**Background**

A rental firm hires survey equipment to quarries, farms and contractors. It wants a tailless, battery-electric, fixed-wing survey drone with its own launch ramp. Every hirer is a new crew, so the set gets rough handling, hurried packing and hard landings.

**Goals**

- Nominal span 2,100 mm, payload 4 kg including cameras, and 1,000 W of electrical power for the motor.
- At least 30 minutes in the air with full payload.
- Take-off from rough grass without a runway, with at most 15 m of clear ground ahead of the ramp for the launch gear. The crew sets it off from at least 3 m behind the ramp.
- Belly landing on wet grass.
- A pilot's view that turns from straight ahead to straight down, and a downward mapping view.
- Wings, battery, payload and propeller come off with ordinary hand tools.

**Constraints**

- 300 sets a year. This is a middle-priced product: cost matters, but a lost hire day matters too.
- No packed item longer than 1.4 m.
- The whole set, without payload, weighs at most 9 kg.
- The airframe carries 3.5 g with full payload.
- The firm's chargers serve 21.6 V packs.
- The firm's mapping camera has a body of 59 × 42 × 24 mm, a lens 30 mm across and 12 mm long, and two M3 threads 40 mm apart in its back. It weighs 160 g.
- A switch on the outside makes the motor dead, whatever the flight computer does.
- The maker is a light-aircraft workshop with machining, sheet and board cutting, printing, bonding, electronics and painting. Its suppliers offer casting, forging, plastic and foam moulding, composites, extrusion, tube work, welding, springs, textiles and circuit boards.

## Design

**What 9 kg at take-off asks for**

I allow 5 kg for the aircraft, so with payload it takes off at 9 kg. The planform has about 0.71 m². At a lift coefficient of 1.0 it stalls at √(2 × 88 / (1.225 × 0.71)) = 14.2 m/s. At 3.5 g the wings lift 309 N. A hard landing is reckoned at 10 g: 4 kg then press on the payload tray with 390 N, and the battery's 1.5 kg on the floor with 150 N.

**Reaching flying speed from a short ramp**

The wing can slide 824 mm before its trailing edge leaves a 1,200 mm rail. To fly at the rail's end it would need 14.2² / (2 × 0.82) = 123 m/s², or 1,110 N. That would size the whole airframe. A rail long enough for a gentler push would need joints, which the wing slides over, to pack within 1.4 m.

So the pull continues after the rails end. A latex tube, 20 × 6 mm and 2.5 m long at rest, is stretched to 10 m and staked ahead. Its 286 mm² at 1.35 N/mm² pull 390 N. It stores about 1,670 J. If 1,400 J reach the aircraft, the speed is √(2 × 1,400 / 9) = 17.6 m/s. The price is that the aircraft leaves the rails below stall speed, at an estimated 7 m/s, climbing at 14° and still in tow.

The tow line lies about 17° under the rails. Weight and tow press with some 200 N, 100 N a rail. At mid-span that is 100 × 1,107 / 4 = 27,700 N·mm on a section modulus of 309 mm³, or 90 N/mm², in 6061-T6 tube that yields near 240.

**Letting go of 390 N from behind**

A plain pin through the tow ring would carry all 390 N and be hard to draw. Instead the ring pulls on the leaning finger of a stainless hook, with a lever of 9 mm about its pivot, and a pin holds the hook's tail at least 75 mm behind: 390 × 9 / 75 = 47 N at most. An R-clip locks the pin. Two lanyards draw first the clip, then the pin. The base is forked, so the thrown hook swings through it and the turf stops it.

The bridle runs to two open hooks at the wing roots, 195 N each, and drops off when the aircraft overtakes it.

**Wings that come off**

A one-piece wing of 2.1 m can't be packed. Each panel slides on two carbon joiners, 20 × 18 and 12 × 9 mm, and a screwed plate across the seam keeps it there. A panel with its winglet measures about 1,150 mm corner to corner.

The swept 12 × 9 mm spar is the critical tube. Outboard of the rib between the root sockets a panel lifts about 95 N by its share of the area, centred some 365 mm along the spar. That is 34,700 N·mm on 116 mm³, or 300 N/mm². This plywood rib and a doubler at the root pass this moment to the joiners.

**A propeller behind a body that lands on its belly**

A propeller at the nose would turn in front of the pilot's camera. I put it at the tail. Its radius is 152 mm and the belly is only 69 mm below the shaft, so rigid blades would hit the ground unless they stopped level. Two blades on 3 mm pins fold rearward when the controller brakes the motor.

1,000 W at 21.6 V is 46 A, from a pack rated 50 A through an 80 A controller. The motor gives up to 0.85 N·m at 9,000 rpm, or 800 W. With an assumed propeller efficiency of 55% and a lift-to-drag ratio of 10 at 20 m/s, 440 W of thrust power face 177 W of drag. The rest climbs at about 3 m/s.

**Control surfaces and camera tilt**

Each elevon is 448 mm long and about 46 mm deep. At 25 m/s and full throw, with a hinge coefficient of 0.3, it needs 0.11 N·m. Through a 22 mm arm and 19 mm horn, the servo's rated 0.25 N·m gives 0.22, and its 0.75 at stall gives 0.65. Tape forms the hinge and seals the gap. The pilot's camera weighs 9 g, so a micro servo with 0.2 N·m turns it through 90° with ease.

**Foam outside, plywood inside**

Foam gives the shape and takes knocks, but it can't hold a battery or a payload by itself. Two plywood side frames, a floor and a deck form a frame that the joiners' sleeves run through, and the foam halves are glued round it.

The payload tray sits astride the main sleeve at station 425, close to the estimated balance point, and three thumb screws hold it. The battery slides on its own tray under a front stop, and the payload tray's front wall holds its rear; so the payload comes out before the battery. The mapping camera hangs under the payload tray on silicone dampers, behind a glass window. The autopilot has four dampers of 4 N/mm; with about 80 g on them it sits near 71 Hz, against 150 Hz from the propeller shaft at full speed. Near 4,300 rpm the two meet, so the vibration there must be measured.

In a hard landing the payload's 390 N lie on 190 mm of the tray, 2.05 N a millimetre. If only the sleeve held it up, the 104 mm ahead of the sleeve would bend it with 2.05 × 104² / 2 = 11,100 N·mm. With a 3 mm plate, tray and cheeks have a section modulus of 232 mm³ there, which makes 48 N/mm²; birch plywood stands about 45 along its face grain. So the plate is 6 mm thick, which gives 428 mm³ and 26 N/mm², and costs 3 mm of payload height.

The sleeve spans 110 mm between the side frames and sees at most 390 × 110 / 4 = 10,700 N·mm on 317 mm³, or 34 N/mm², which is little for carbon. The rear pillars bring some 40 N each to the deck, 15 mm from the side frames: 600 N·mm, or 20 N/mm² on a strip only 20 mm wide. The front pillar brings up to 100 N to the floor, beside the battery's 150 N: 100 × 110 / 4 + 150 × 110 / 8 = 4,800 N·mm. Windows under the battery would leave the floor 118 mm³ and 41 N/mm². It has none, and so 244 mm³ and 20 N/mm², with its face grain across the body.

**How 300 sets a year are made**

- Foam skins are moulded, and the body's halves part on the chord plane. The foam is dense, so body, hatch and wings are cored to walls of 4.5 to 5.5 mm, with 2° of draft on webs and bosses.
- Plywood is laser-cut, 3 and 6 mm thick, with tab slots 0.2 mm oversize.
- Curved or angled small parts, such as root plates, servo covers and the motor duct, are sintered nylon without tooling.
- The ramp needs 16 tee halves a set, 4,800 a year, which pays for a die-casting tool. Its tubes are sawn and drilled in jigs.
- The propeller yoke and release base are milled aluminium.

Motor, blades, servos, carbon tubes, pack, radios and cameras are bought.

**Wires, air and the outside switch**

Battery leads follow one wall and the leads to the nose the other. The elevon servos' leads have keyed plugs at each root and in each servo's bay. The motor's phases leave ahead of its turning bell. Cooling air enters the nose above the chord plane and leaves round the motor. A latching switch under the left shoulder holds on the motor's power transistors; a broken lead also cuts them. If it cut the servo supply too, a lead that broke in flight would leave 9 kg without steering. So that supply branches off ahead of the transistors, and the elevons stay live until the battery is unplugged.

**Assembly and service**

The frame is equipped and wired on the bench, then bonded into the lower body. The upper body closes it. Root ribs, nose camera and motor follow, then wings, battery, payload and propeller. In service the hatch lifts off its magnets after two tapes are peeled. Belly skid and chin window are separate wear parts.

**Check against the brief**

- Span: met, about 2,100 mm over the winglets.
- Payload 4 kg: not met with ordinary instruments, and to be proof-loaded. The room is 190 × 90 mm in plan and about 42 mm high on average, some 0.72 litre, so only a dense load reaches 4 kg with the cameras, at about 5.3 kg a litre. Will the buyer accept less, or pay for a larger body with more mass and drag?
- Pack voltage: met, 21.6 V.
- Power: met at 21.6 V, with 46 of the pack's 50 A. Under 20 V it would take more than 50 A, so the controller needs a current limit.
- Flight time: to be tested. 378 Wh, 80% used at about 410 W, gives 44 minutes.
- Launch space: met, with the anchor some 10 m ahead of the ramp, of 15 m allowed.
- Take-off with full payload: to be tested, first with a dummy mass. The cord's anchor must hold 390 N in soft turf, or become longer.
- Crew distance: met. Five-metre lanyards reach about 3.4 m behind the rails.
- Wet belly landing: to be tested, first with a dummy mass. Tray, sleeve, deck and floor are sized for a full payload at 10 g, with 26 N/mm² in the tray where its plywood stands about 45. No set may be released until they have carried the 390 N in a load test.
- Camera views: met for the line of sight, with 90° of tilt and a fixed window below. Looking ahead, the nose cuts the picture off about 12° above that line. If pilots find that too little sky, the camera must move forward. The mapping camera fits: its 59 × 42 mm body has an opening of 69 × 52 mm, its 30 mm lens one of 38 mm.
- Removal with hand tools: met, with 2.5 and 3 mm hexagon keys and a 13 mm spanner. But each panel's rear socket and plug are glued in while it sits on its own body, so a panel from another set may not fit. That can cost a hire day, so a master jig must take the body's place.
- Packed length: met, 1,204 mm for a capped rail.
- Mass: to be weighed. I estimate 6.1 kg, plus 0.8 kg for cord and buried stakes; the dense foam could add another kilogram.
- 3.5 g: to be proof-loaded, because the glued ribs share the spar's load.
- Outside switch: to be tested on the finished board, with the autopilot calling for power.
- Cost: not costed. Tooling and bought parts must be quoted before release.

The glued body also limits repair: the electronics behind the nose must be reached through an opening 104 mm wide. If a trial shows that they can't be changed there, the nose needs its own hatch.

**Moulds that wait for the buyer**

The model that follows has the small payload room. The body's moulds wait for the buyer's answer on it.

design.py (build123d, millimetres) builds the pieces and their assembly, and ends with product, the parts list, where each made piece names the folder of its shop programs. Its other words: bodies: what moves as one, the first standing still; joins: how the copies of a body hold; joints: a tree, each at 0 in the pose drawn; loops: pins that close a linkage; followers: pushed along until they touch; cables: drawn only; order: each copy with the way it comes from, and how far; show: about six seconds of the product at work; pushed: stays until it is moved on; bends: pressed aside as the other moves; digs: goes into the ground; yearly: how many are made in a year; spec: the ratings, loads, sizes and flows of such a product; drives: what moves each axis; tools: tool points with their payload; balances: it walks, flies, swims or balances. Part 1 of 4:

FILE: design.py
"""Flying wing survey drone of 2100 mm span, lying on its launch ramp."""
import math
from bisect import bisect
from functools import cache

from build123d import *


# The aircraft's frame: x to its left, y behind the nose (the station), z above the chord plane.
# The ramp's frame: x to the right, y up the rails from their rear end, z square to them.

# ---------------------------------------------------------------- skin
# Half span, leading edge, trailing edge, height above and below the chord, share of the body's section.
ROWS = [(0, 0, 725, 80, 72, 1), (30, 14, 718, 77, 71, 1), (60, 52, 700, 68, 66, 1), (90, 108, 684, 54, 50, 0.8),
        (120, 166, 671, 40, 32, 0.4), (150, 210, 663, 33, 23, 0.1), (172, 230, 660, 31, 21, 0), (310, 311, 682, 27, 18, 0),
        (525, 438, 740, 23, 15, 0), (940, 683, 912, 16, 10, 0), (1028, 735, 952, 14, 9, 0)]
# Ordinates in per cent of those heights, along the chord in per cent
CHORD = (0, 1.25, 5, 10, 20, 30, 40, 55, 70, 85, 100)
WING_TOP = (0, 22, 48, 68, 92, 100, 97, 80, 54, 26, 0)
WING_BOTTOM = (0, 30, 58, 78, 96, 100, 100, 100, 85, 50, 0)
BODY_TOP = (0, 20, 43, 61, 85, 97, 99, 87, 63, 32, 0)
BODY_BOTTOM = (0, 24, 52, 74, 95, 100, 100, 96, 70, 36, 0)
SPINE, SPINE_HALF = (0, 0, 0, 0, 0, 0, 2, 8, 13, 14, 0), 50  # the ridge that runs into the motor fairing
TRAILING_EDGE = 4
BODY_EDGE = 6.2  # each half of the body needs 3 to fill
WASHOUT, WASHOUT_FROM, TWIST_AT = 2, 525, 0.6
SEAM, TIP, BELLY = 172, 1028, -69
FAIRING = [(26, 560), (33, 600), (36, 640), (33.5, 690), (30, 736)]  # radius, station
(COWL_R, COWL_AT), (TAIL_R, TAIL) = FAIRING[-2:]
BODY_WALL, WING_WALL, WEB = 5.5, 4.5, 6  # the shop's foam is five times as dense as bead foam, so the mouldings are cored
DRAFT = 2  # of the webs, blocks and walls in the foam, which are thinnest on the parting plane
PLY, THICK_PLY, PLAY, GLUE = 3, 6, 0.2, 0.1
LEAD_IN, BREAK, CLEAR_3, CLEAR_35, PILOT_35 = 0.5, 0.3, 3.4, 3.8, 2.8

# ---------------------------------------------------------------- hatch
HATCH_HALF, HATCH_FRONT, HATCH_REAR, HATCH_GAP = 61, 265, 612, 0.5
SEAT_FRONT, SEAT_REAR, LEDGE, LEDGE_SIDE, LEDGE_END = 57, 14, 7, 9, 18
NOTCH_OUT, NOTCH_FROM, NOTCH_TO = 18, 392, 436  # for a finger, on the left
GRIP_L, GRIP_DEEP, GRIP_H = 28, 8, 12  # the fingertip hooks under the hatch's rim here
MAGNET_D, MAGNET_H, MAGNET_X = 8, 3, 48
FRONT_TAPE, REAR_TAPE, SEAM_TAPE, TAPE = (34, 245, 290), (38, 598, 622), (20, 633, 657), 0.3  # half width, from, to

# ---------------------------------------------------------------- spars and ribs
MAIN_AT, MAIN_D, MAIN_BORE, MAIN_SLEEVE = 425, 20, 18, 22
REAR_AT, REAR_D, REAR_BORE, REAR_SLEEVE = 535, 12, 9, 14
SOCKET_END, JOINER_PLAY, END_PLAY, FLOAT = 275, 0.1, 0.5, 0.6
SPAR_D, SPAR_BORE, SPAR_ROOT, SPAR_SWEEP, SPAR_START, SPAR_LENGTH = 12, 9, 452, 19.3, 2.5, 760
MID_RIB_X, MID_RIB = 262, [(406, -15.5), (485, -15.5), (550, -12), (550, 12), (485, 19), (406, 19)]
DOUBLER = [(406, -16), (470, -16), (470, 19), (406, 19)]
FOAM_RIBS, COVER_END, LEAD_D = ((247, 279), (410, 414), (557, 562)), 952, 7
CORE_FRONT, CORE_REAR, CORE_RIM = 0.08, ((SEAM, 0.77), (420, 0.77), (WASHOUT_FROM, 0.7), (TIP, 0.7)), 0.03  # shares of the chord
PLUG_AT, PLUG_W, PLUG_H, PLUG_L, SOCKET_L = 482, 10, 6, 12, 16
HOOK_T, HOOK_BOLTS, HOOK_BOLT_Z, HOOK_THROAT = 1.9, (345, 385), -8, (352, -27)

# ---------------------------------------------------------------- root plates, winglets, antennas
PLATE_FROM, PLATE_TO, PLATE_HALF, PLATE_Z, PLATE_SLOT = 320, 418, 22, 24, 4
LOCK_AT, LOCK_SEAT, ANCHOR_W, ANCHOR_L, ANCHOR_H, ANCHOR_HOLE, ANCHOR_DRAFT = 365, 27.5, 14, 36, 12, 6, 0.6
WINGLET_ROOT, WINGLET_TOP = (-16, 705, 950, 13, 6), (112, 905, 990, 7, 3.5)  # height, front, rear, thickness, edges
WINGLET_CANT, WINGLET_KNEE, WINGLET_SCREWS, WINGLET_SEAT = 9, 16, (790, 860), 6
PAD_L, PAD_H, PAD_Z, PAD_T, SPACER_D = 90, 19, 4.5, 1.5, 6  # the plate under the winglet's screws
ANTENNA_X, ANTENNA_AT, ANTENNA_Z, ANTENNA_LEAN, ANTENNA_L, SEAT_D, SEAT_H = 128, 462, 32, 12, 148, 18, 13
SMA, SMA_HOLE, SMA_NUT = 6.35, 6.5, 9  # SMA bulkhead socket, 1/4-36
WHIP_AT, WHIP_Z, WHIP_FROM, WHIP_TO, WHIP_D = 635, -11.5, -62, -138, 8

# ---------------------------------------------------------------- elevons
HINGE_X, HINGE_AT, HINGE_Z, HINGE_SWEEP, HINGE_L, HINGE_TILT = 549, 694, 7.3, 23, 450, -7
HINGE_GAP, END_GAP, BEVEL, LAND, HINGE_TAPE, HINGE_TAPE_T = 0.5, 1, 17, 1.2, 12, 0.2
THROW, LEFT_UP, RIGHT_UP = 25, 9, 0
LINK_AT, HORN_R, HORN_T, HORN_FOOT, HORN_DEEP = 220, 19, 2, (14, 38), 8
ARM_R, ARM_OUT, SERVO_AHEAD = 22, 14, 62
SERVO_L, SERVO_W, SERVO_H, SERVO_NOSE, SERVO_FOOT, SERVO_TAB, SERVO_HOLES = 35, 15, 30, 9, 20, 2.5, (-12.5, 29.5)
SPLINE, POST, BAY_W, BAY_L, COVER_W, COVER_L, COVER_T, COVER_Z = 5.9, 7, 62, 54, 82, 64, 1.8, -12  # 25-tooth spline
COVER_FRAME_T, POST_AT, SERVO_PLUG_AT = 5, 8, -13.5
COVER_SCREWS = [(a * 36, b * 24) for a in (-1, 1) for b in (-1, 1)]
ROD_D, CLEVIS_L, CLEVIS_THREAD, CLEVIS_W = 2, 15.5, 7, 6.4

# ---------------------------------------------------------------- inner frame
FRAME_X, WALL_T, FRAME_FROM, FRAME_TO = 55, 3.5, 94, 586
FLOOR_Z, FLOOR_FROM, FLOOR_TO, FLOOR_TABS = -48, 178, 410, (245, 325, 385)
DECK_Z, DECK_FROM, DECK_TO, DECK_TABS = -16, 440, 668, (485, 560)
SHELF_Z, SHELF_L, BULKHEAD_AT, BULKHEAD_LOW, TAB, TAB_X = 12, 62, 102, -32, 20, 22
BATTERY_AT, BATTERY_W, BATTERY_L, BATTERY_H, HANDLE_H, STOP_H, STOP_PLAY = 247, 96, 114, 70, 14, 18, 0.5
STRAPS, STRAP_W, STRAP_T = (BATTERY_AT - 32, BATTERY_AT + 32), 20, 1.5
TONGUE_X, TONGUE_L, TONGUE_LEAD = 36, 7, 2  # at the corners of the battery's tray
PAYLOAD_HALF, PAYLOAD_TO, PAYLOAD_RIM, PAYLOAD_STOPS, PAYLOAD_TABS = 45, 525, 9, (319, 512), (340, 392, 456, 496)
PAYLOAD_STRAPS, PAYLOAD_STRAP_W, PAYLOAD_WINDOWS = (372, 478), 76, ((341, 30), (399, 26), (451, 26), (499, 16))  # the last: station, length
KNOB_D, KNOB_H, PILLAR_D, CLEAR_4, TEE_NUT_4 = 12, 8, 8, 4.5, (4, 5.5, 13)  # the last: thread, barrel, flange
THUMB_SCREWS = [(0, 312, FLOOR_Z, 70), (-40, 519, DECK_Z, 35), (40, 519, DECK_Z, 35)]  # off centre, station, height of the nut, length
WINDOW_AT, WINDOW_L, WINDOW_H = 454, 22, 22
CLIPS, CLIP_T, LOOM_PITCH = ((237.5, 18.5), (372, -19)), 4.6, 3  # station, height
SWITCH, SWITCH_D, SWITCH_L, SWITCH_WELL = Pos(100, 495, -31), 9.5, 12, 16  # under the left shoulder
DAMPER_D, DAMPER_H = 10, 15
MAPPER_AT, MAPPER_W, MAPPER_L, MAPPER_H, MAPPER_SCREW, LENS_D, LENS_L = 372, 59, 42, 24, 20, 30, 12
GLASS_D, GLASS_T, GLASS_LEDGE, LENS_HOLE, LENS_SWAY = 48, 2, 3.5, 38, 6
MAPPER_TRAY_L, MAPPER_DAMPERS = 66, [(a * 38, MAPPER_AT + b * 26) for a in (-1, 1) for b in (-1, 1)]
PILOT_AT, PILOT_W, PILOT_L, PILOT_H = 482, 44, 84, 12
PILOT_DAMPERS = [(a * 31, PILOT_AT + b * 29) for a in (-1, 1) for b in (-1, 1)]
BOARD_AT, BOARD_W, BOARD_L, BOARD_T, BOARD_R, SPACER_H = 578, 76, 62, 1.6, 3, 5
BOARD_HOLES = [(a * 33, b * 26) for a in (-1, 1) for b in (-1, 1)]
BOARD_PLUGS = {"power": (2, -26), "video": (12.5, -26), "servo rail": (23, -26.5), "stop": (-3, 24)}
XT60_AT, XT60_PITCH = ((-16, -24), (-16, 24)), 7.2  # from the battery, to the motor controller
XT60, MR60, PHASE_PITCH, PLUG_BODY = (16, 8, 15, 8), (20, 7, 15, 8), 6, 12  # sockets: across, thick, long, deep
ESC_AT, ESC_W, ESC_L, ESC_H, PHASE_X, PHASE_AT = 640, 30, 52, 11, 8, 618
RADIO_X, RADIO_AT, RADIO_L, RADIO_W, RADIO_T, RECEIVER_AT = 40, 482, 50, 26, 10, 564
GPS_AT, AIRSPEED_X, AIRSPEED_L, PORT_PITCH = 136, 38, 22, 8
PITOT_D, PITOT_Z, PITOT_OUT, PITOT_IN, STATIC_AT, NIPPLE_D, NIPPLE_L = 4, 3, 100, 52, 20, 2.5, 6  # the static holes lie five diameters behind the tip; the nipples stretch a hose of 2 bore
SKID_FROM, SKID_TO, SKID_W, SKID_T = 200, 404, 62, 1.5
INTAKE_X, INTAKE_W, INTAKE_H, INTAKE_TO = 44, 22, 22, 88
CHIN_LIP, CHIN_LAP, CHIN_TOP, CHIN_CENTRE, CHIN_SCALE = 7, 9, -3, (0, 90, 0), 1.014  # the clear window is about 1 thick
TILT_AT, TILT_Z, EYE, CRADLE_HALF, NOSE_SLOT = 68, -18, 19, 13.5, 32
CHEEK_X, CHEEK_T, IDLE_T, BRACKET_T, BRACKET_BOLTS, BRACKET_Z = 19, 5, 4, 3, (-8, 8), -4.5
EYE_SCREWS, PIVOT_D, PIVOT_L, KEY_W, KEY_L, KEY_T, KEY_FLOOR = (-6.5, 6.5), 6, 8, 7, 13, 1.5, 1.2
MICRO_L, MICRO_W, MICRO_NOSE, MICRO_TAB, MICRO_HOLES, MICRO_SPLINE, MICRO_OUT = 23, 12, 6, 2, (-8.5, 19.5), 4.8, 12.8

# ---------------------------------------------------------------- motor and propeller
MOTOR_D, MOTOR_L, MOTOR_CIRCLE, SHAFT, SHAFT_L, SHAFT_FLAT = 42, 48, 25, 5, 14.5, 2  # four M3 on a 25 circle
RING_WALL, RING_NECK_L, RING_KEY, BOSS_H, GUSSET_H = 1.5, 32, (4, 3), 7, 16
MOUNT_CIRCLE, MOUNT_T, MOUNT_ARM, MOUNT_HUB = 49, 3.04, 9, 18
ADAPTER_Z, ADAPTER_BORE, ADAPTER_DRILL, ADAPTER_BORE_END, COLLAR_D, COLLAR_H, SET_SCREW = 5.5, 5.02, 4.8, 15.5, 15, 8, 4
STUD_D, STUD_END, STUD_CHAMFER, STUD_TAP = 8, 33.5, 0.8, 8.5
YOKE_L, YOKE_W, YOKE_T, YOKE_WEB, YOKE_HOLE = 56, 15.875, 9.525, 1.5, 8.03
FORK_W, FORK_FROM, FORK_R, PIN_R, ROOT_R, BLADE_HOLE = 8.2, 15, 3, 21.5, 4, 3.1
SPINNER_D, SPINNER_H, SPINNER_LAND, SPINNER_NOSE, SPINNER_R = 30, 16, 4, 10, 13
SPINNER_BORE, SPINNER_DEEP, SPINNER_HEAD, SPINNER_SEAT = 17, 10.9, 6.5, 13
PROP_D, PROP_PITCH, PROP_TURN, FOLD, PIN_LENGTH, PIN_PLAIN = 305, 200, 6, 95, 22, 14
BLADE = [(32, 7.5, 6), (48, 17, 4.5), (70, 27, 3.8), (97, 30, 3), (124, 24, 2.2), (144, 15, 1.6), (PROP_D / 2, 6, 1.2)]  # radius, chord, thickness

# ---------------------------------------------------------------- ramp
SLOPE, RAIL_H, RAIL_L, GAUGE, NOSE_AT = 14, 385, 1200, 505, 1046
TUBE, TUBE_WALL = 22.225, 0.9  # 7/8 x 0.035 inch tube
CAP_D, CAP_H, CAP_DEEP, CAP_RIB, CAP_GRIP = 21.5, 2, 12, 1.2, 0.8  # its ribs are so much wider than the bore
REAR_LEG_AT, FRONT_LEG_AT, REAR_BAR, FRONT_BAR = 18, 1125, 198, 290
TEE_WALL, TEE_HALF, TEE_L, TEE_BACK, TEE_GAP, TEE_BOLT, TEE_SEAT, TEE_STOP, TEE_DRAFT, TEE_HOLE = 2.5, 15, 54, 9.5, 0.5, 21, 8, 31, 3, 6.4
STUB_D, STUB_H, STUB_HOLE, STUB_AT = 4, 2, 4.2, 12  # stubs in the tees key the tubes
FOOT_D, FOOT_H, FOOT_DEEP, FOOT_PLAY, FOOT_SCREW, FOOT_CORE_D, FOOT_CORE_DEEP = 27, 42, 24, 0.2, 12, 12, 6
BAND_D, BAND_W, SPIGOT_L, SPIGOT_PLAY, SPIGOT_CHAMFER, BUTTON_AT = 25, 13, 24, 0.25, 1, 12
PEG_D, STAKE_L, STAKE_EYE, STAKE_EYE_D = 8, 200, 10, 3
STAKES = [(310, 150, 45, 38), (320, 1290, -28, 50)]  # off centre, ahead, lean outward, length above the ground
NAIL_L, NAIL_HEAD, NAIL_HOLE, NAILS = 250, 14, 8.2, [(a * 15, y) for y in (-22, -92) for a in (-1, 1)]
CORD_D, CORD_BORE, CORD_FREE, CORD_L = 20, 6, 2500, 10000  # the launch cord, a latex tube: its sizes at rest, and its length as stretched to its anchor
CORD_STRESS = 1.35  # N/mm2 of its section at rest, at that stretch
POST_D, POST_L, POST_OUT, POST_LEAN, POST_EYE = 16, 400, 30, 20, 8  # the cord's anchor
TOW_RING, TOW_WIRE = 26, 4
BRIDLE_D, BRIDLE_X = 2, 73  # braided line; until the release its legs rest on the front crossbar, so far off centre
RING_OFF, RING_STEPS = 1.6, 16  # degrees of its swing until the ring is off the hook's finger

# ---------------------------------------------------------------- release: y from the hook's pivot
RELEASE_AT, BASE_W, BASE_FROM, BASE_TO, BASE_T, BASE_R, BASE_FORK = 1300, 48, -108, 18, 5, 8, -18
LUG_W, LUG_GAP, LUG_FROM, LUG_TO, LUG_H, LUG_R, GUIDE_W, GUIDE_FROM, GUIDE_TO = 28, 7, -9, 15, 18, 3, 14, -104, -84
DOWEL_D, DOWEL_Z, DOWEL_PRESS = 4, 11.5, 0.02
CATCH_T, CATCH_HUB, CATCH_TAIL, CATCH_TIP, CATCH_HEEL, FINGER_L, FINGER_R, FINGER_RAKE = 6.35, 5.5, 80, 4.5, 8, 13, 2.5, 8
PIN_D, PIN_PLAY, PIN_LAP, PIN_HEAD, PIN_HEAD_L, PIN_EYE, PIN_CHAMFER, PIN_PULL = 6, 0.06, 5, 9, 10, 3, 0.5, 12
SAFETY_WIRE, SAFETY_HOLE, SAFETY_AT, SAFETY_LEG, SAFETY_EYE, SAFETY_GRIP, SAFETY_PULL = 1.6, 1.8, -82.5, 11, 4, 0.15, 25
TOGGLE_D, TOGGLE_L, TOGGLE_AT = 18, 80, -250

# ---------------------------------------------------------------- sizes that follow
sin = lambda angle: math.sin(math.radians(angle))
cos = lambda angle: math.cos(math.radians(angle))
tan = lambda angle: math.tan(math.radians(angle))
LOW = (Align.CENTER, Align.CENTER, Align.MIN)
HIGH = (Align.CENTER, Align.CENTER, Align.MAX)
CUT, KEEP, SIDES = Mode.SUBTRACT, Mode.INTERSECT, (-1, 1)
BODY_HALF, WING_FROM, WING_TO, BAY_HALF = SEAM - PLY, SEAM + PLY, TIP - THICK_PLY, FRAME_X + PLY
FLOOR_TOP, DECK_TOP, STOP_AT = FLOOR_Z + PLY, DECK_Z + PLY, BATTERY_AT + BATTERY_L / 2
STOPS = (STOP_AT + PLY / 2, STOP_AT - BATTERY_L - STOP_PLAY - PLY / 2)  # the payload tray's wall, and the battery stop
BATTERY_Z, PAYLOAD_Z, PAYLOAD_TOP = FLOOR_TOP + STRAP_T + PLY, MAIN_SLEEVE / 2, MAIN_SLEEVE / 2 + THICK_PLY
TUBES, JOINER_HALF = ((MAIN_AT, MAIN_SLEEVE), (REAR_AT, REAR_SLEEVE)), SOCKET_END - END_PLAY
MAPPER_Z, TRAY_Z, BOARD_Z = BELLY + GLASS_T + LENS_SWAY + LENS_L + MAPPER_H, DECK_Z - DAMPER_H - PLY, DECK_TOP + SPACER_H
HANGER_Z, STOP_EAR_Z, WALL_TAB_Z = MAPPER_Z + PLY + DAMPER_H, PAYLOAD_TOP + PAYLOAD_RIM / 3, PAYLOAD_Z - TAB
PIN_Z, PIN_L = BASE_T + CATCH_TIP + PLAY + PIN_D / 2, -GUIDE_FROM - CATCH_TAIL + PIN_LAP
CATCH_OPEN = 180 + math.degrees(math.asin((2 * DOWEL_Z - BASE_T - CATCH_TIP) / CATCH_TAIL))  # the tail lands on the turf
LOCK_X = PLY + ANCHOR_W / 2
SERVO_A, SERVO_B = LINK_AT - ARM_OUT - POST / 2 - POST_AT, -SERVO_AHEAD - SERVO_L / 2 + SERVO_NOSE
LINK_L = math.hypot(SERVO_AHEAD, HINGE_Z + HORN_R - ARM_R)
ROD_L = round(LINK_L - 2 * (CLEVIS_L - CLEVIS_THREAD) - 1)
YOKE_Z = ADAPTER_Z + COLLAR_H
PIN_HEIGHT = YOKE_WEB + ROOT_R + 0.05
BAR_L, SPIGOT_D = GAUGE / 2 - TEE_STOP - BAND_W / 2, TUBE - 2 * TUBE_WALL - SPIGOT_PLAY
TOW, CORD_TAUT_D = round(CORD_STRESS * math.pi / 4 * (CORD_D ** 2 - CORD_BORE ** 2), -1), CORD_D * math.sqrt(CORD_FREE / CORD_L)  # the cord's pull in newtons, and its diameter, as stretched
SEAT_SLOPE = math.degrees(math.atan2(SEAT_REAR - SEAT_FRONT, HATCH_REAR - HATCH_FRONT))
MAGNETS = [(side * MAGNET_X, y) for side in (-1, 1) for y in (HATCH_FRONT + LEDGE_END / 2, HATCH_REAR - LEDGE_END / 2)]


def smooth(xs, ys, x):
    """The value at x on a curve through the points, which never overshoots them."""
    rates = [(b - a) / (q - p) for p, q, a, b in zip(xs, xs[1:], ys, ys[1:])]
    slopes = [rates[0], *(2 * a * b / (a + b) if a * b > 0 else 0 for a, b in zip(rates, rates[1:])), rates[-1]]
    k = min(max(bisect(xs, x) - 1, 0), len(rates) - 1)
    h = xs[k + 1] - xs[k]
    t = (x - xs[k]) / h
    return (1 + 2 * t) * (1 - t) ** 2 * ys[k] + t * (1 - t) ** 2 * h * slopes[k] + t * t * (3 - 2 * t) * ys[k + 1] + t * t * (t - 1) * h * slopes[k + 1]


def row(x):
    spans, *columns = zip((-ROWS[1][0], *ROWS[1][1:]), *ROWS)
    return [smooth(spans, column, abs(x)) for column in columns]


def station(x, share):
    front, rear = row(x)[:2]
    return front + (rear - front) * share


def twist(x, y):
    """How far the washout lifts the chord line."""
    return (y - station(x, TWIST_AT)) * tan(WASHOUT * max(abs(x) - WASHOUT_FROM, 0) / (TIP - WASHOUT_FROM))


def skin(x, y, side):
    """The height of the upper (side 1) or lower (side -1) skin."""
    front, rear, top, bottom, share = row(x)
    u = max((y - front) / (rear - front), 0)
    read = lambda table: smooth([math.sqrt(c / 100) for c in CHORD], table, math.sqrt(u))
    wing, body, height = (WING_TOP, BODY_TOP, top) if side > 0 else (WING_BOTTOM, BODY_BOTTOM, bottom)
    spine = read(SPINE) * cos(90 * min(abs(x) / SPINE_HALF, 1) ** 1.3) ** 2 * (side > 0)
    edge = TRAILING_EDGE + (BODY_EDGE - TRAILING_EDGE) * min(max((WASHOUT_FROM - abs(x)) / (WASHOUT_FROM - SEAM), 0), 1)
    blunt = edge / 2 * max(u / 0.4 - 1.5, 0) ** 2
    return twist(x, y) + side * (height * (read(wing) * (1 - share) + read(body) * share) / 100 + spine + blunt)


def lining(x, y, side, wall=BODY_WALL):
    """The height of the inner face of that skin."""
    across, along = (skin(x + 2, y, side) - skin(x - 2, y, side)) / 4, (skin(x, y + 2, side) - skin(x, y - 2, side)) / 4
    return skin(x, y, side) - side * wall * math.hypot(1, across, along)


def seat(y):
    return SEAT_FRONT + (y - HATCH_FRONT) * tan(SEAT_SLOPE)


def spar_at(x):
    return SPAR_ROOT + (x - SEAM) * tan(SPAR_SWEEP)


def leg_length(y):
    """From the rail's axis to the centre of the foot's ball end."""
    return (RAIL_H + y * sin(SLOPE) - FOOT_D / 2) / cos(SLOPE)


def leg_cut(y):
    return leg_length(y) - TEE_STOP - (FOOT_H - FOOT_D / 2 - FOOT_DEEP)


def linkage(up):
    """The servo arm's lean and the pushrod's slope when the elevon stands so many degrees up."""
    b, z = SERVO_AHEAD - HORN_R * sin(up), HINGE_Z + HORN_R * cos(up)
    reach = math.hypot(b, z)
    lean = math.degrees(math.atan2(z, b) + math.acos((ARM_R ** 2 + reach ** 2 - LINK_L ** 2) / (2 * ARM_R * reach))) - 90
    return lean, math.degrees(math.atan2(z - ARM_R * cos(lean), b + ARM_R * sin(lean)))


# ---------------------------------------------------------------- frames
RAMP = Pos(0, 0, RAIL_H) * Rot(SLOPE, 0, 0)
AIR = RAMP * Pos(0, NOSE_AT, TUBE / 2 + row(GAUGE / 2)[3] + 0.02) * Rot(0, 0, 180)
HINGE = Pos(HINGE_X, HINGE_AT, 0) * Rot(0, 0, HINGE_SWEEP)  # x along the left hinge, y behind it
HINGE_AXIS = HINGE * Pos(0, 0, HINGE_Z)
SERVO_BAY = HINGE * Pos(SERVO_A, SERVO_B, 0)
SPAR = Pos(SEAM, SPAR_ROOT, 0) * Rot(0, 0, SPAR_SWEEP)
SEAT = Pos(0, HATCH_FRONT, SEAT_FRONT) * Rot(SEAT_SLOPE, 0, 0)
MOTOR = Pos(0, TAIL, 0) * Rot(-90, 0, 0)  # z aft from the end of the motor's bell
STATIC = Pos(0, 0, NIPPLE_L) * Rot(0, 120, 0)  # the side nipple of the pitot tube
ANTENNA = Pos(ANTENNA_X, ANTENNA_AT, ANTENNA_Z)
TILT = Pos(0, TILT_AT, TILT_Z)
SIDEWAYS, CROSSWISE = Plane.YZ.location, Plane.XZ.location
PAD = Pos(TIP + WINGLET_SEAT, sum(WINGLET_SCREWS) / 2, 0) * SIDEWAYS
SERVO_PLUG = SERVO_BAY * Pos(-BAY_W / 2, SERVO_PLUG_AT, 0)  # the mouth of the servo's socket, in the wall of its bay
LEAD_WAY = [(SEAM + PLUG_L, PLUG_AT, 0), tuple((SERVO_PLUG * Pos(-SOCKET_L, 0, 0)).position)]


# ---------------------------------------------------------------- plain solids
def slab(x0, x1, y0, y1, z0, z1):
    return Solid.make_box(abs(x1 - x0), abs(y1 - y0), abs(z1 - z0), Plane((min(x0, x1), min(y0, y1), min(z0, z1))))


def bar(start, end, d):
    way = Vector(end) - Vector(start)
    return Solid.make_cylinder(d / 2, way.length, Plane(start, z_dir=way))


def prism(corners, z0, z1, radius=0):
    with BuildPart() as solid:
        with BuildSketch(Plane.XY.offset(z0)) as outline:
            Polygon(*corners, align=None)
            if radius:
                fillet(outline.vertices(), radius)
        extrude(amount=z1 - z0, dir=(0, 0, 1))
    return solid.solid()


def rounded(half, y0, y1, z0, z1, radius):
    return prism([(-half, y0), (half, y0), (half, y1), (-half, y1)], z0, z1, radius)


def drafted(x0, x1, y0, y1, reach=80):
    """A web or block of foam, which thickens from the parting plane toward both skins."""
    with BuildPart() as web:
        with BuildSketch(Plane.XY.offset(-reach)):
            with Locations(((x0 + x1) / 2, (y0 + y1) / 2)):
                Rectangle(x1 - x0 + 2 * reach * tan(DRAFT), y1 - y0 + 2 * reach * tan(DRAFT))
        extrude(amount=reach, taper=DRAFT)
        mirror(about=Plane.XY)
    return web.solid()


def tapered(d, z0, z1):
    """A round boss or core, d across at z0, which thickens toward z1."""
    return Solid.make_cone(d / 2, d / 2 + abs(z1 - z0) * tan(DRAFT), abs(z1 - z0), Plane((0, 0, z0), z_dir=(0, 0, z1 - z0)))


def blind_hole(d, depth, drill, deeper, mouth=0):
    """A tapped or reamed hole down from z = 0, with what the drill leaves under it."""
    with BuildPart() as hole:
        with BuildSketch(Plane.XZ):
            Polygon((0, 1), (d / 2 + mouth, 1), *[(d / 2 + mouth, 0), (d / 2, -mouth)] * (mouth > 0), (d / 2, -depth), (drill / 2, -depth), (drill / 2, -depth - deeper),
                    (0, -depth - deeper - drill / 2 * tan(31)), align=None)
        revolve(axis=Axis.Z)
    return hole.solid()


def both(*solids):
    return [*solids, *(solid.mirror(Plane.YZ) for solid in solids)]


def moulding(outer, *hollows):
    with BuildPart() as piece:
        add(outer)
        add(hollows, mode=CUT, clean=False)
    return piece.part


def mirrored(left):
    with BuildPart() as right:
        add(left)
        mirror(about=Plane.YZ, mode=Mode.REPLACE)
    return right.part


def spline(points):
    return Edge.make_spline(points, parameters=list(range(len(points))))


# ---------------------------------------------------------------- the skin as solids
def airfoil(x, count=14):
    shares = [((k / count) ** 2, 1 if k > 0 else -1) for k in range(-count, count + 1)]
    points = [Vector(x, station(x, share), skin(x, station(x, share), side)) for share, side in shares]
    return Wire([spline(points), Edge.make_line(points[-1], points[0])])


def hollow_section(x, front, rear, wall, count=10):
    stations = [front + (rear - front) * (k / count) ** 1.5 for k in range(count + 1)]
    top, bottom = ([Vector(x, y, lining(x, y, side, wall)) for y in stations] for side in (1, -1))
    return Wire([spline(top), Edge.make_line(top[-1], bottom[-1]), spline(bottom[::-1]), Edge.make_line(bottom[0], top[0])])


def spaced(start, end, count):
    return [start + (end - start) * k / count for k in range(count + 1)]


@cache
def body_skin():
    return Solid.make_loft([airfoil(x) for x in spaced(-BODY_HALF, BODY_HALF, 28)])


@cache
def body_lining():
    return Solid.make_loft([hollow_section(x, row(x)[0] + 18, station(x, 0.87), BODY_WALL) for x in spaced(BODY_WALL - BODY_HALF, BODY_HALF - BODY_WALL, 24)])


@cache
def wing_skin():
    return Solid.make_loft([airfoil(x) for x in spaced(WING_FROM, WING_TO, 12)])


@cache
def root_skin():
    return Solid.make_loft([airfoil(x) for x in spaced(SEAM - PLATE_HALF - 4, SEAM + PLATE_HALF + 4, 4)])


@cache
def hull():
    """The blended body with the flat under its belly, and the motor's fairing as far as the motor ring."""
    cowl = [(COWL_R + 0.6, COWL_AT), (TAIL_R + 0.6, TAIL + 1)]
    with BuildPart() as fairing:
        with BuildSketch(Plane.YZ):
            with BuildLine():
                curve = Spline(*[(y, -r) for r, y in FAIRING])
                Polyline(curve @ 1, (TAIL, 0), (FAIRING[0][1], 0), curve @ 0)
            make_face()
        revolve(axis=Axis.Y)
    with BuildPart() as body:
        add(body_skin())
        add(fairing.part)
        add(prism([*cowl, *[(-x, y) for x, y in cowl[::-1]]], -50, 50), mode=CUT)
        split(bisect_by=Plane.XY.offset(BELLY), keep=Keep.TOP)
    return body.solid()


# ---------------------------------------------------------------- body
def hatch_plan(grow, z0, z1, ends=None):
    ends = grow if ends is None else ends
    return rounded(HATCH_HALF + grow, HATCH_FRONT - ends, HATCH_REAR + ends, z0, z1, 12 + max(grow, -4))


def on_seat(grow, draft, height=50):
    """The hatch's outline, drawn upward from its seat; a positive draft narrows it."""
    length = (HATCH_REAR - HATCH_FRONT) / cos(SEAT_SLOPE)
    rims = [Pos(0, 0, z) * SEAT * Pos(0, length / 2, 0) * RectangleRounded(2 * (HATCH_HALF + out), length + 2 * out, 12 + out, mode=Mode.PRIVATE).wire()
            for z, out in ((0, grow), (height, grow - height * tan(draft)))]
    return Solid.make_loft(rims, ruled=True)


def above_seat(height):
    return SEAT * slab(-90, 90, -40, 400, height, 90)


def magnet_seats(way):
    """Places on the seat, for magnets that are sunk downward (way -1) or upward (way 1)."""
    return [Pos(x, y, seat(y)) * Rot(SEAT_SLOPE, 0, 0) * Pos(0, 0, min(way, 0) * MAGNET_H) for x, y in MAGNETS]


def magnet_pockets(way):
    return [place * bar((0, 0, -(way > 0)), (0, 0, MAGNET_H + (way < 0)), MAGNET_D + GLUE) for place in magnet_seats(way)]


@cache
def bay():
    """The room in the body: the bay between two walls, and the shoulders beside it"""
    # The inner face of each wall is square, as the glued seat of its side frame
    wall = drafted(BAY_HALF, BAY_HALF + WALL_T, 0, TAIL).split(Plane.YZ.offset(BAY_HALF), Keep.TOP).cut(
        slab(0, 90, WINDOW_AT - WINDOW_L / 2, WINDOW_AT + WINDOW_L / 2, -WINDOW_H / 2, WINDOW_H / 2))
    beds = [drafted(BAY_HALF + WALL_T - 0.5, SEAM, y - WEB / 2, y + WEB / 2) for y, _ in TUBES]
    block = drafted(SEAM - PLATE_HALF - 5, SEAM, PLATE_FROM - 5, MAIN_AT)
    boss = ANTENNA * tapered(SEAT_D + 9, -SEAT_H - 1, 40)
    ledge = hatch_plan(6, 0, 100) & above_seat(-LEDGE)
    notch = slab(HATCH_HALF, HATCH_HALF + NOTCH_OUT + 5, NOTCH_FROM - 5, NOTCH_TO + 5, 0, 100) & above_seat(-5)
    belly, nose = slab(-90, 90, 0, TAIL, -90, BELLY + WING_WALL), drafted(-6, 6, 0, PITOT_IN - 12)
    sill = Pos(0, MAPPER_AT, 0) * tapered(GLASS_D + 8, BELLY + GLASS_T + GLASS_LEDGE, BELLY)
    with BuildPart() as room:
        add(body_lining())
        add(both(wall.fuse(*beds, block, boss).clean()), mode=CUT)
        add([ledge, notch, belly, nose, sill, SWITCH * tapered(SWITCH_WELL + 9, SWITCH_L - 2, -30)], mode=CUT)
    return room.solids()


@cache
def body_rooms():
    """What both halves have along their joint"""
    with BuildPart() as tail:
        with BuildSketch(Plane.YZ):
            bore = TAIL_R + GLUE
            Polygon((596, 0), (596, -20), (HATCH_REAR + 2, -bore), (COWL_AT + 5, -bore), (COWL_AT + 5, 0), align=None)
        revolve(axis=Axis.Y)
    sleeves = [bar((-SEAM - 5, y, 0), (SEAM + 5, y, 0), d + GLUE) for y, d in TUBES]
    socket = Pos(SEAM, PLUG_AT, 0) * plug_pocket(-SOCKET_L - 4, 5)
    key = slab(TAIL_R - 2, TAIL_R + RING_KEY[0] + GLUE, COWL_AT - RING_NECK_L - 1, COWL_AT + 5, -RING_KEY[1] / 2 - GLUE, RING_KEY[1] / 2 + GLUE)
    return [*bay(), tail.solid(), *sleeves, *both(socket, key)]


def plug_pocket(x0, x1):
    return slab(x0, x1, -(PLUG_W + PLAY) / 2, (PLUG_W + PLAY) / 2, -(PLUG_H + PLAY) / 2, (PLUG_H + PLAY) / 2)


def root_recess():
    return Pos(SEAM, 0, 0) * rounded(PLATE_HALF + PLAY, PLATE_FROM - PLAY, PLATE_TO + PLAY, PLATE_Z, 50, 5)


def anchor_pocket():
    reach, half = PLY + ANCHOR_W + GLUE, ANCHOR_L / 2 + GLUE
    return slab(SEAM - reach, SEAM + reach, LOCK_AT - half, LOCK_AT + half, PLATE_Z - ANCHOR_H, 50)


@cache
def upper_body_form():
    """Outer solid, hollows from below, hollows from above."""
    pitot = bar((0, -5, PITOT_Z), (0, PITOT_IN, PITOT_Z), PITOT_D + GLUE).fuse(slab(-(PITOT_D + GLUE) / 2, (PITOT_D + GLUE) / 2, -5, PITOT_IN, -3, PITOT_Z)).clean()
    intake = CROSSWISE * Pos(INTAKE_X, 0, 0) * rounded(INTAKE_W / 2, -8, INTAKE_H, -INTAKE_TO, 0, 4)  # the cooling air comes in here, well above the grass
    reach = rounded(BOARD_W / 2 + 1.5, BOARD_AT, HATCH_REAR - 1, 4, 100, BOARD_R)  # the power board lifts out here
    opening = hatch_plan(-LEDGE_SIDE, 4, 100, -LEDGE_END).fuse(reach).clean()
    notch = Pos(HATCH_HALF, 0, 0) * rounded(NOTCH_OUT, NOTCH_FROM, NOTCH_TO, 0, 100, 8) & above_seat(0)
    slot = slab(SEAM - PLATE_HALF + 2, SEAM, PLATE_TO - 6, PLATE_TO + PLATE_SLOT, PLATE_Z, 50)  # a fingernail lifts the root plate here
    antenna = ANTENNA * bar((0, 0, -SEAT_H), (0, 0, 30), SEAT_D + GLUE)
    coax = ANTENNA * bar((0, 0, -SEAT_H - 4), (0, 0, 0), SEAT_D - 4)
    return (hull().split(Plane.XY, Keep.TOP), [*body_rooms(), pitot, opening, *both(coax, intake)],
            [on_seat(HATCH_GAP, -DRAFT), notch, *magnet_pockets(-1), *both(root_recess(), slot, anchor_pocket(), antenna)])


@cache
def lower_body_form():
    """Outer solid, hollows from above, hollows from below"""
    nose = rounded(NOSE_SLOT, TILT_AT - NOSE_SLOT, BULKHEAD_AT, -90, 3, 6)  # the pilot's camera goes in here
    view = rounded(NOSE_SLOT, -20, BULKHEAD_AT, -90, -CHIN_LIP, 6)  # and looks out under a lip, through the chin window
    lens = bar((0, MAPPER_AT, BELLY + GLASS_T), (0, MAPPER_AT, -50), LENS_HOLE)
    rebate = bar((0, MAPPER_AT, -80), (0, MAPPER_AT, BELLY + GLASS_T), GLASS_D + PLAY)
    hook = slab(BODY_HALF - HOOK_T - GLUE, SEAM, HOOK_BOLTS[0] - 11, HOOK_BOLTS[1] + 11, -40, 3)
    nuts = [slab(BODY_HALF - 9, SEAM, y - 5, y + 5, HOOK_BOLT_Z - 5, 3) for y in HOOK_BOLTS]
    coax = slab(-BAY_HALF, WHIP_FROM + 18, 596, WHIP_AT + 3, WHIP_Z - 1.5, 3)
    switch = [SWITCH * bar((0, 0, -30), (0, 0, top), d) for top, d in ((0, SWITCH_WELL), (SWITCH_L, SWITCH_D + GLUE))]
    half = (WHIP_D + GLUE) / 2
    whip = bar((-BAY_HALF, WHIP_AT, WHIP_Z), (WHIP_TO - 5, WHIP_AT, WHIP_Z), 2 * half).fuse(slab(WHIP_TO - 5, -BAY_HALF, WHIP_AT - half, WHIP_AT + half, -30, WHIP_Z)).clean()
    return hull().split(Plane.XY, Keep.BOTTOM), [*body_rooms(), nose, lens, coax, *both(hook, *nuts)], [whip, rebate, view, *switch]


@cache
def hatch_form():
    """Its core runs out at the rear, over the plugs, and leaves a backing behind the finger's grip."""
    middle = (NOTCH_FROM + NOTCH_TO) / 2
    grip = slab(HATCH_HALF - GRIP_DEEP, 80, middle - GRIP_L / 2, middle + GRIP_L / 2, seat(middle) - 5, seat(middle) + GRIP_H)
    with BuildPart() as plan:
        add([hatch_plan(-LEDGE_SIDE, 0, 100, -LEDGE_END), slab(-TAIL_R + 2, TAIL_R - 2, BOARD_AT, HATCH_REAR + 8, 0, 100)])
        add(drafted(HATCH_HALF - GRIP_DEEP - 2.5, 80, NOTCH_FROM + 4, NOTCH_TO - 4, 100), mode=CUT)
    return body_skin() & on_seat(0, DRAFT), [body_lining() & plan.solid(), grip, *magnet_pockets(1)], []


def make_upper_body():
    outer, below, above = upper_body_form()
    return moulding(outer, *below, *above)


def make_lower_body():
    outer, above, below = lower_body_form()
    return moulding(outer, *above, *below)


def make_hatch():
    outer, below, _ = hatch_form()
    return moulding(outer, *below)


def make_hatch_tape(half, front, rear):
    with BuildPart() as tape:
        add(slab(-half, half, front, rear, 0, 100))
        add(body_skin().translate((0, 0, TAPE), transform=True), mode=KEEP)
        add(body_skin(), mode=CUT)
    return tape.part


@cache
def make_left_seam_tape():
    half, front, rear = SEAM_TAPE
    with BuildPart() as tape:
        add(slab(SEAM - half, SEAM + half, front, rear, 0, 100))
        add(root_skin().translate((0, 0, TAPE), transform=True), mode=KEEP)
        add(root_skin(), mode=CUT)
    return tape.part


def make_right_seam_tape():
    return mirrored(make_left_seam_tape())


def make_chin_window():
    """Clear sheet, formed over the skin. It shuts the camera's slot against grass and wet"""
    with BuildPart() as window:
        add(slab(-NOSE_SLOT - CHIN_LAP, NOSE_SLOT + CHIN_LAP, -10, BULKHEAD_AT + CHIN_LAP, -90, CHIN_TOP))
        add(scale(body_skin(), CHIN_SCALE, about=CHIN_CENTRE, mode=Mode.PRIVATE), mode=KEEP)
        add(body_skin(), mode=CUT)
    return window.part


def make_belly_skid():
    """A wear sheet for belly landings. It laps the rim of the camera's glass"""
    with BuildPart() as skid:
        with BuildSketch():
            with Locations((0, (SKID_FROM + SKID_TO) / 2)):
                RectangleRounded(SKID_W, SKID_TO - SKID_FROM, 24)
            with Locations((0, MAPPER_AT)):
                Circle(LENS_HOLE / 2, mode=CUT)
        extrude(amount=SKID_T)
    return skid.part


# ---------------------------------------------------------------- wing
def core_rear(x):
    return smooth(*zip(*CORE_REAR), max(x, SEAM))


def cover_plan(grow):
    spans = (WING_FROM - 20, WING_FROM, 300, CORE_REAR[1][0], WASHOUT_FROM, COVER_END + grow)
    front = [(x, station(max(x, SEAM), CORE_FRONT - CORE_RIM) - grow) for x in spans]
    rear = [(x, station(max(x, SEAM), core_rear(x) + CORE_RIM) + grow) for x in spans]
    return prism(front + rear[::-1], -40, 0)


def rib_pocket(corners, x0, x1):
    with BuildPart() as pocket:
        with BuildSketch(Plane.YZ.offset(x0 - GLUE)):
            Polygon(*corners, align=None)
            offset(amount=GLUE, kind=Kind.INTERSECTION)
        extrude(amount=x1 - x0 + 2 * GLUE, dir=(1, 0, 0))
    return pocket.solid()


@cache
def wing_rooms():
    """The cored bays, the webs along the tubes and the servo's pocket, half in the panel and half in its cover"""
    core = Solid.make_loft([hollow_section(x, station(x, CORE_FRONT), station(x, core_rear(x)), WING_WALL, 8) for x in spaced(WING_FROM + 12, COVER_END - 10, 9)])
    beds = [drafted(SEAM, MID_RIB_X, y - WEB / 2, y + WEB / 2) for y, _ in TUBES]
    beds += [drafted(x0, x1, 200, 900) for x0, x1 in FOAM_RIBS]
    beds += [SPAR * drafted(0, SPAR_LENGTH + 5, -WEB / 2, WEB / 2),
             SERVO_BAY * drafted(-COVER_W / 2 - 4, COVER_W / 2 + 4, -COVER_L / 2 - 12, COVER_L / 2 + 30),
             drafted(SEAM, SEAM + PLATE_HALF + 5, PLATE_FROM - 5, MAIN_AT + 40)]
    with BuildPart() as bays:
        add(core)
        add(beds[0].fuse(*beds[1:]).clean(), mode=CUT)
    channels = [bar((SEAM, y, 0), (SOCKET_END + PLAY, y, 0), d + GLUE) for y, d in TUBES]
    channels += [SPAR * bar((-5, 0, 0), (SPAR_LENGTH + 1, 0, 0), SPAR_D + GLUE), bar(*LEAD_WAY, LEAD_D),
                 Pos(SEAM, PLUG_AT, 0) * plug_pocket(0, PLUG_L + 8), SERVO_PLUG * plug_pocket(-SOCKET_L - 8, 5),
                 rib_pocket(MID_RIB, MID_RIB_X, MID_RIB_X + THICK_PLY), rib_pocket(DOUBLER, SEAM, WING_FROM + THICK_PLY),
                 SERVO_BAY * rounded(BAY_W / 2, -BAY_L / 2, BAY_L / 2, -30, SERVO_W / 2 + 0.5, 3)]
    return [*bays.solids(), *channels]


def hinge_prism(corners, a0, a1):
    """A section (behind the hinge, above it) drawn along the hinge."""
    return HINGE_AXIS * SIDEWAYS * prism(corners, a0, a1)


def tape_land():
    return HINGE_AXIS * Rot(HINGE_TILT, 0, 0) * slab(0, HINGE_L, -HINGE_TAPE - 0.5, HINGE_TAPE + 0.5, 0, 10)


@cache
def wing_form():
    gap = hinge_prism([(-HINGE_GAP, 12), (-HINGE_GAP, -LAND), (-HINGE_GAP - 30 * tan(BEVEL), -LAND - 30), (80, -LAND - 30), (80, 12)], 0, HINGE_L)
    slot = HINGE * slab(LINK_AT - 3, LINK_AT + 3, -SERVO_AHEAD - 12, -SERVO_AHEAD + 12, 0, 25)
    return wing_skin(), [cover_plan(GLUE), *wing_rooms(), gap, slot], [tape_land(), root_recess(), anchor_pocket()]


@cache
def wing_cover_form():
    frame_top = COVER_Z + COVER_T + COVER_FRAME_T
    recess = SERVO_BAY * rounded(COVER_W / 2 + PLAY, -COVER_L / 2 - PLAY, COVER_L / 2 + PLAY, -30, frame_top, 4)
    tips = [SERVO_BAY * bar((a, b, frame_top - 1), (a, b, 2), 4) for a, b in COVER_SCREWS]
    notch = SERVO_PLUG * slab((BAY_W - COVER_W) / 2 - PLAY, 5, -(PLUG_W + PLAY) / 2, (PLUG_W + PLAY) / 2, frame_top - 1, 0)
    return wing_skin() & cover_plan(0), [*wing_rooms(), notch], [recess, *tips]

@cache
def elevon_form():
    region = hinge_prism([(HINGE_GAP, 12), (HINGE_GAP, -LAND), (HINGE_GAP + 30 * tan(BEVEL), -LAND - 30), (80, -LAND - 30), (80, 12)], END_GAP, HINGE_L - END_GAP)
    half = (HORN_T + GLUE) / 2
    slot = HINGE_AXIS * slab(LINK_AT - half, LINK_AT + half, HORN_FOOT[0] - GLUE, HORN_FOOT[1] + GLUE, -HORN_DEEP, 10)
    return wing_skin() & region, [], [tape_land(), slot]


@cache
def make_left_wing():
    outer, below, above = wing_form()
    return moulding(outer, *below, *above)


@cache
def make_left_wing_cover():
    outer, above, below = wing_cover_form()
    return moulding(outer, *above, *below)


@cache
def make_left_elevon():
    outer, _, above = elevon_form()
    return moulding(outer, *above)


def winglet_face(z):
    return TIP + (z - WINGLET_KNEE) * tan(WINGLET_CANT)


@cache
def winglet_form():
    """Flat inside and cambered outside; it leans out from the top of the wing's tip."""
    sections = []
    for z, front, rear, thickness, edge in (WINGLET_ROOT, WINGLET_TOP):
        x = winglet_face(z)
        camber = [Vector(x + edge + (thickness - edge) * h, front + (rear - front) * u, z) for u, h in ((0, 0), (0.1, 0.6), (0.35, 1), (0.7, 0.65), (1, 0))]
        flat = Wire.make_polygon([camber[-1], (x, rear, z), (x, front, z), camber[0]], close=False)
        sections.append(Wire([Edge.make_spline(camber), *flat.edges()]))
    with BuildPart() as outline:
        with BuildSketch(Plane.YZ.offset(TIP)):
            with BuildLine():
                Polyline((1000, 70), (1000, 0), (950, -1), (860, -10), (780, -14), (745, -12), (731, -6), (731, 70), (850, 70))
                Spline((850, 70), (890, 96), (925, 107), (965, 102), (1000, 70))
            make_face()
        extrude(amount=40, dir=(1, 0, 0))
    holes = [bar((TIP - 5, y, 0), (TIP + 20, y, 0), SPACER_D + PLAY) for y in WINGLET_SCREWS]
    recess = PAD * rounded(PAD_L / 2 + PLAY, PAD_Z - PAD_H / 2 - PLAY, PAD_Z + PAD_H / 2 + PLAY, 0, 20, 4)
    return Solid.make_loft(sections, ruled=True) & outline.solid(), [], [*holes, recess]


@cache
def make_left_winglet():
    outer, _, outside = winglet_form()
    return moulding(outer, *outside)


def make_winglet_plate():
    """It spreads the winglet's load over the foam; the screws clamp it onto two spacers"""
    with BuildPart() as plate:
        with BuildSketch():
            with Locations((0, PAD_Z)):
                RectangleRounded(PAD_L, PAD_H, 4)
            with GridLocations(WINGLET_SCREWS[1] - WINGLET_SCREWS[0], 0, 2, 1):
                Circle(CLEAR_3 / 2, mode=CUT)
        extrude(amount=PAD_T)
    return plate.part


@cache
def make_left_root_plate():
    """It spans the seam and keeps the panel on its joiners."""
    with BuildPart() as plate:
        add(root_skin())
        add(Pos(SEAM, 0, 0) * rounded(PLATE_HALF, PLATE_FROM, PLATE_TO, PLATE_Z, 50, 5), mode=KEEP)
        with Locations(*[(SEAM + side * LOCK_X, LOCK_AT, LOCK_SEAT) for side in (-1, 1)]):
            Cylinder(5.25, 20, align=LOW, mode=CUT)
            Cylinder(2.75, 20, mode=CUT)
    return plate.part


def make_right_wing():
    return mirrored(make_left_wing())


def make_right_wing_cover():
    return mirrored(make_left_wing_cover())


def make_right_elevon():
    return mirrored(make_left_elevon())


def make_right_winglet():
    return mirrored(make_left_winglet())


def make_right_root_plate():
    return mirrored(make_left_root_plate())


def root_anchor_form():
    """It takes a brass insert M5"""
    with BuildPart() as block:
        with BuildSketch():
            RectangleRounded(ANCHOR_W, ANCHOR_L, 1)
        extrude(amount=-ANCHOR_H, taper=ANCHOR_DRAFT)
    with BuildPart() as cores:
        with BuildSketch():
            with GridLocations(0, 21, 1, 2):
                RectangleRounded(ANCHOR_W - 5, 10, 1.5)
        extrude(amount=2.5 - ANCHOR_H, taper=2 * ANCHOR_DRAFT)
        fillet(cores.edges().group_by(Axis.Z)[0], 0.8)
    return block.solid(), cores.solids(), []


def make_root_anchor():
    outer, above, _ = root_anchor_form()
    return moulding(outer, *above, bar((0, 0, 0), (0, 0, -ANCHOR_H), ANCHOR_HOLE))


def rib_outline(x):
    return Face(SIDEWAYS.inverse() * Pos(-x, 0, 0) * airfoil(x))


def tube_holes(x, thickness, rear):
    """In a panel the rear socket floats in a slot until it is glued on the joiners, and the spar passes at its sweep."""
    slant = SPAR_D / cos(SPAR_SWEEP) + thickness * tan(SPAR_SWEEP) + PLAY
    return [Pos(MAIN_AT, 0) * Circle((MAIN_SLEEVE + GLUE) / 2, mode=Mode.PRIVATE), Pos(spar_at(x + thickness / 2), 0) * SlotOverall(slant, SPAR_D + GLUE, mode=Mode.PRIVATE),
            *[Pos(REAR_AT, 0) * SlotOverall(REAR_SLEEVE + GLUE + FLOAT, REAR_SLEEVE + GLUE, mode=Mode.PRIVATE)] * rear]


def root_rib(x, bolt_hole, in_panel):
    with BuildPart() as rib:
        with BuildSketch():
            add(rib_outline(x))
            with Locations(((PLATE_FROM + PLATE_TO) / 2, PLATE_Z + 10)):
                Rectangle(PLATE_TO - PLATE_FROM + 2 * PLAY, 20, mode=CUT)
            if in_panel:
                add(tube_holes(SEAM, PLY, True), mode=CUT)
            else:
                for y, d in TUBES:
                    with Locations((y, 0)):
                        Circle((d + GLUE) / 2, mode=CUT)
            with Locations((PLUG_AT, 0)):
                Rectangle(PLUG_W + PLAY, PLUG_H + PLAY, mode=CUT)
            with Locations(*[(y, HOOK_BOLT_Z) for y in HOOK_BOLTS]):
                Circle(bolt_hole / 2, mode=CUT)
            with Locations((295, 3)):
                SlotOverall(56, 22, mode=CUT)
            with Locations((575, 0)):
                SlotOverall(40, 9, mode=CUT)
        extrude(amount=PLY, dir=(0, 0, 1))
    return rib.part


def make_body_rib():
    return root_rib(SEAM - PLY / 2, 3.2, False)


def make_wing_rib():
    """The heads of the hook's bolts stand in its two wide holes."""
    return root_rib(SEAM + PLY / 2, 6.5, True)


def make_middle_rib():
    """A beam between the two sockets, which takes the swept spar's load in its middle"""
    (x0, y0, _), (x1, y1, _) = LEAD_WAY
    with BuildPart() as rib:
        with BuildSketch():
            Polygon(*MID_RIB, align=None)
            add(tube_holes(MID_RIB_X, THICK_PLY, True), mode=CUT)
            with Locations((round(y0 + (y1 - y0) * (MID_RIB_X + THICK_PLY / 2 - x0) / (x1 - x0)), 0)):
                Circle(LEAD_D / 2, mode=CUT)
        extrude(amount=THICK_PLY)
    return rib.part


def make_spar_doubler():
    """It holds the spar's root down against the main socket"""
    with BuildPart() as doubler:
        with BuildSketch():
            Polygon(*DOUBLER, align=None)
            add(tube_holes(WING_FROM, THICK_PLY, False), mode=CUT)
        extrude(amount=THICK_PLY)
    return doubler.part


def make_tip_rib():
    with BuildPart() as rib:
        with BuildSketch():
            add(rib_outline(TIP - THICK_PLY / 2))
            with Locations(*[(y, 0) for y in WINGLET_SCREWS]):
                Circle(2, mode=CUT)
        extrude(amount=THICK_PLY, dir=(0, 0, 1))
    return rib.part


def make_tow_hook():
    """Open to the rear, so that the bridle drops off as the aircraft overtakes it"""
    (front, rear), (y, z) = HOOK_BOLTS, HOOK_THROAT
    with BuildPart() as hook:
        with BuildSketch() as outline:
            Polygon((front - 10, -1), (front - 10, -22), (y - 8, z - 10), (y + 24, z - 10), (y + 24, z - 3), (y, z - 3), (y, z + 3),
                    (rear + 10, z + 9), (rear + 10, -1), align=None)
            fillet(outline.vertices(), 2.5)
            with Locations(*[(at, HOOK_BOLT_Z) for at in HOOK_BOLTS]):
                Circle(1.6, mode=CUT)
        extrude(amount=HOOK_T, dir=(0, 0, 1))
    return hook.part


def make_tube(d, bore, length):
    with BuildPart() as tube:
        Cylinder(d / 2, length, align=LOW)
        Hole(bore / 2)
    return tube.part


def make_joiner(d, bore):
    with BuildPart() as joiner:
        add(make_tube(d, bore, 2 * JOINER_HALF))
        chamfer(joiner.edges().filter_by(GeomType.CIRCLE).filter_by(lambda edge: edge.radius > (d + bore) / 4), BREAK)
    return joiner.part


def make_antenna_seat():
    """It leans the socket outward."""
    with BuildPart() as plug:
        with Locations((0, 0, -SEAT_H)):
            Cylinder(SEAT_D / 2, 2 * SEAT_H, align=LOW)
        chamfer(plug.edges().group_by(Axis.Z)[0], LEAD_IN)
        with Locations(Rot(0, ANTENNA_LEAN, 0)):
            Box(40, 40, 30, align=LOW, mode=CUT)
            Cylinder(SMA_HOLE / 2, 8, mode=CUT)
            with Locations((0, 0, -3)):
                Cylinder(5, 20, align=HIGH, mode=CUT)
    return plug.part


# ---------------------------------------------------------------- elevon drive
def make_horn():
    """Origin on the hinge line. Usually glass laminate"""
    front, rear = HORN_FOOT
    with BuildPart() as horn:
        with BuildSketch():
            with BuildLine():
                Polyline((-2, HORN_R - 2.2), (front, 1), (front, -HORN_DEEP), (rear, -HORN_DEEP), (rear, -2), (1.7, HORN_R + 2.5))
                ThreePointArc((1.7, HORN_R + 2.5), (-2.4, HORN_R + 1.8), (-2, HORN_R - 2.2))
            make_face()
            with Locations((0, HORN_R)):
                Circle(ROD_D / 2 + 0.05, mode=CUT)
        extrude(amount=HORN_T, dir=(0, 0, 1))
    return horn.part


def make_pushrod():
    """M2 at both ends."""
    with BuildPart() as rod:
        Cylinder(ROD_D / 2, ROD_L, align=LOW)
    return rod.part


def make_clevis():
    """Its pin lies along x at the origin, and its shank points along y."""
    with BuildPart() as clevis:
        with BuildSketch(Plane.YZ):
            with Locations((CLEVIS_L / 2 - 1.25, 0)):
                RectangleRounded(CLEVIS_L + 2.5, 5, 2)
        extrude(amount=CLEVIS_W / 2, both=True)
        Box(HORN_T + PLAY, 14, 6, mode=CUT)
        Cylinder(ROD_D / 2, 10, rotation=(0, 90, 0), mode=CUT)
        with Locations(Plane.XZ.offset(-CLEVIS_L)):
            Cylinder(ROD_D / 2, CLEVIS_THREAD, align=LOW, mode=CUT)
    return clevis.part


def make_hinge_tape(up):
    front, rear = (Vector(HINGE_TAPE * cos(angle), HINGE_TAPE * sin(angle)) for angle in (180 + HINGE_TILT, HINGE_TILT + up))
    line = [front, Vector(), rear] if up else [front, rear]
    with BuildPart() as tape:
        with BuildSketch(Plane.YZ.offset(END_GAP)):
            Polygon(*line, *[point + Vector(0, HINGE_TAPE_T) for point in line[::-1]], align=None)
        extrude(amount=HINGE_L - 2 * END_GAP, dir=(1, 0, 0))
    return tape.part


def servo_case(length, width, nose, foot, head, tab, holes, spline_d):
    """Origin on the output's axis, under the tabs."""
    middle = length / 2 - nose
    with BuildPart() as case:
        with Locations((middle, 0, -foot)):
            Box(length, width, foot + head - 2, align=LOW)
        fillet(case.edges().filter_by(Axis.Z), 1.5)
        with Locations((middle, 0)):
            Box(holes[1] - holes[0] + 5, width - 2, tab, align=LOW)
        with Locations((0, 0, head - 2)):
            Cylinder(min(nose, width / 2) - 0.5, 2, align=LOW)
            with Locations((nose, 0)):
                Cylinder(width / 4, 1, align=LOW)
        with Locations(*[(x, 0) for x in holes]):
            Cylinder(1.2, 2 * tab, mode=CUT)
        with Locations((0, 0, head - 5)):
            Cylinder(spline_d / 2 + 0.04, 5, align=LOW, mode=CUT)
    return case.part


def servo_output(spline_d, start, end, screw):
    with BuildPart() as output:
        with Locations((0, 0, start)):
            Cylinder(spline_d / 2, end - start, align=LOW)
        with Locations((0, 0, end)):
            Cylinder(screw / 2, 6, align=HIGH, mode=CUT)
    return output.part


def make_servo_case():
    return servo_case(SERVO_L, SERVO_W, SERVO_NOSE, SERVO_FOOT, SERVO_H - SERVO_FOOT, SERVO_TAB, SERVO_HOLES, SPLINE)


def make_servo_output():
    return servo_output(SPLINE, SERVO_H - SERVO_FOOT - 4.95, ARM_OUT, 3)


def make_servo_arm():
    """Its lever points along -y."""
    with BuildPart() as arm:
        with BuildSketch(Plane.XY.offset(ARM_OUT - HORN_T / 2)):
            Polygon((-4, 0), (-2.2, -ARM_R), (2.2, -ARM_R), (4, 0), align=None)
            with Locations((0, -ARM_R)):
                Circle(2.5)
            with Locations((0, -ARM_R), (0, -ARM_R + 6)):
                Circle(ROD_D / 2 + 0.05, mode=CUT)
        extrude(amount=HORN_T, dir=(0, 0, 1))
        with Locations((0, 0, ARM_OUT - 3.5)):
            Cylinder(4.5, 5, align=LOW)
            Cylinder(SPLINE / 2, 3.5, align=LOW, mode=CUT)
        Hole(1.6)
    return arm.part
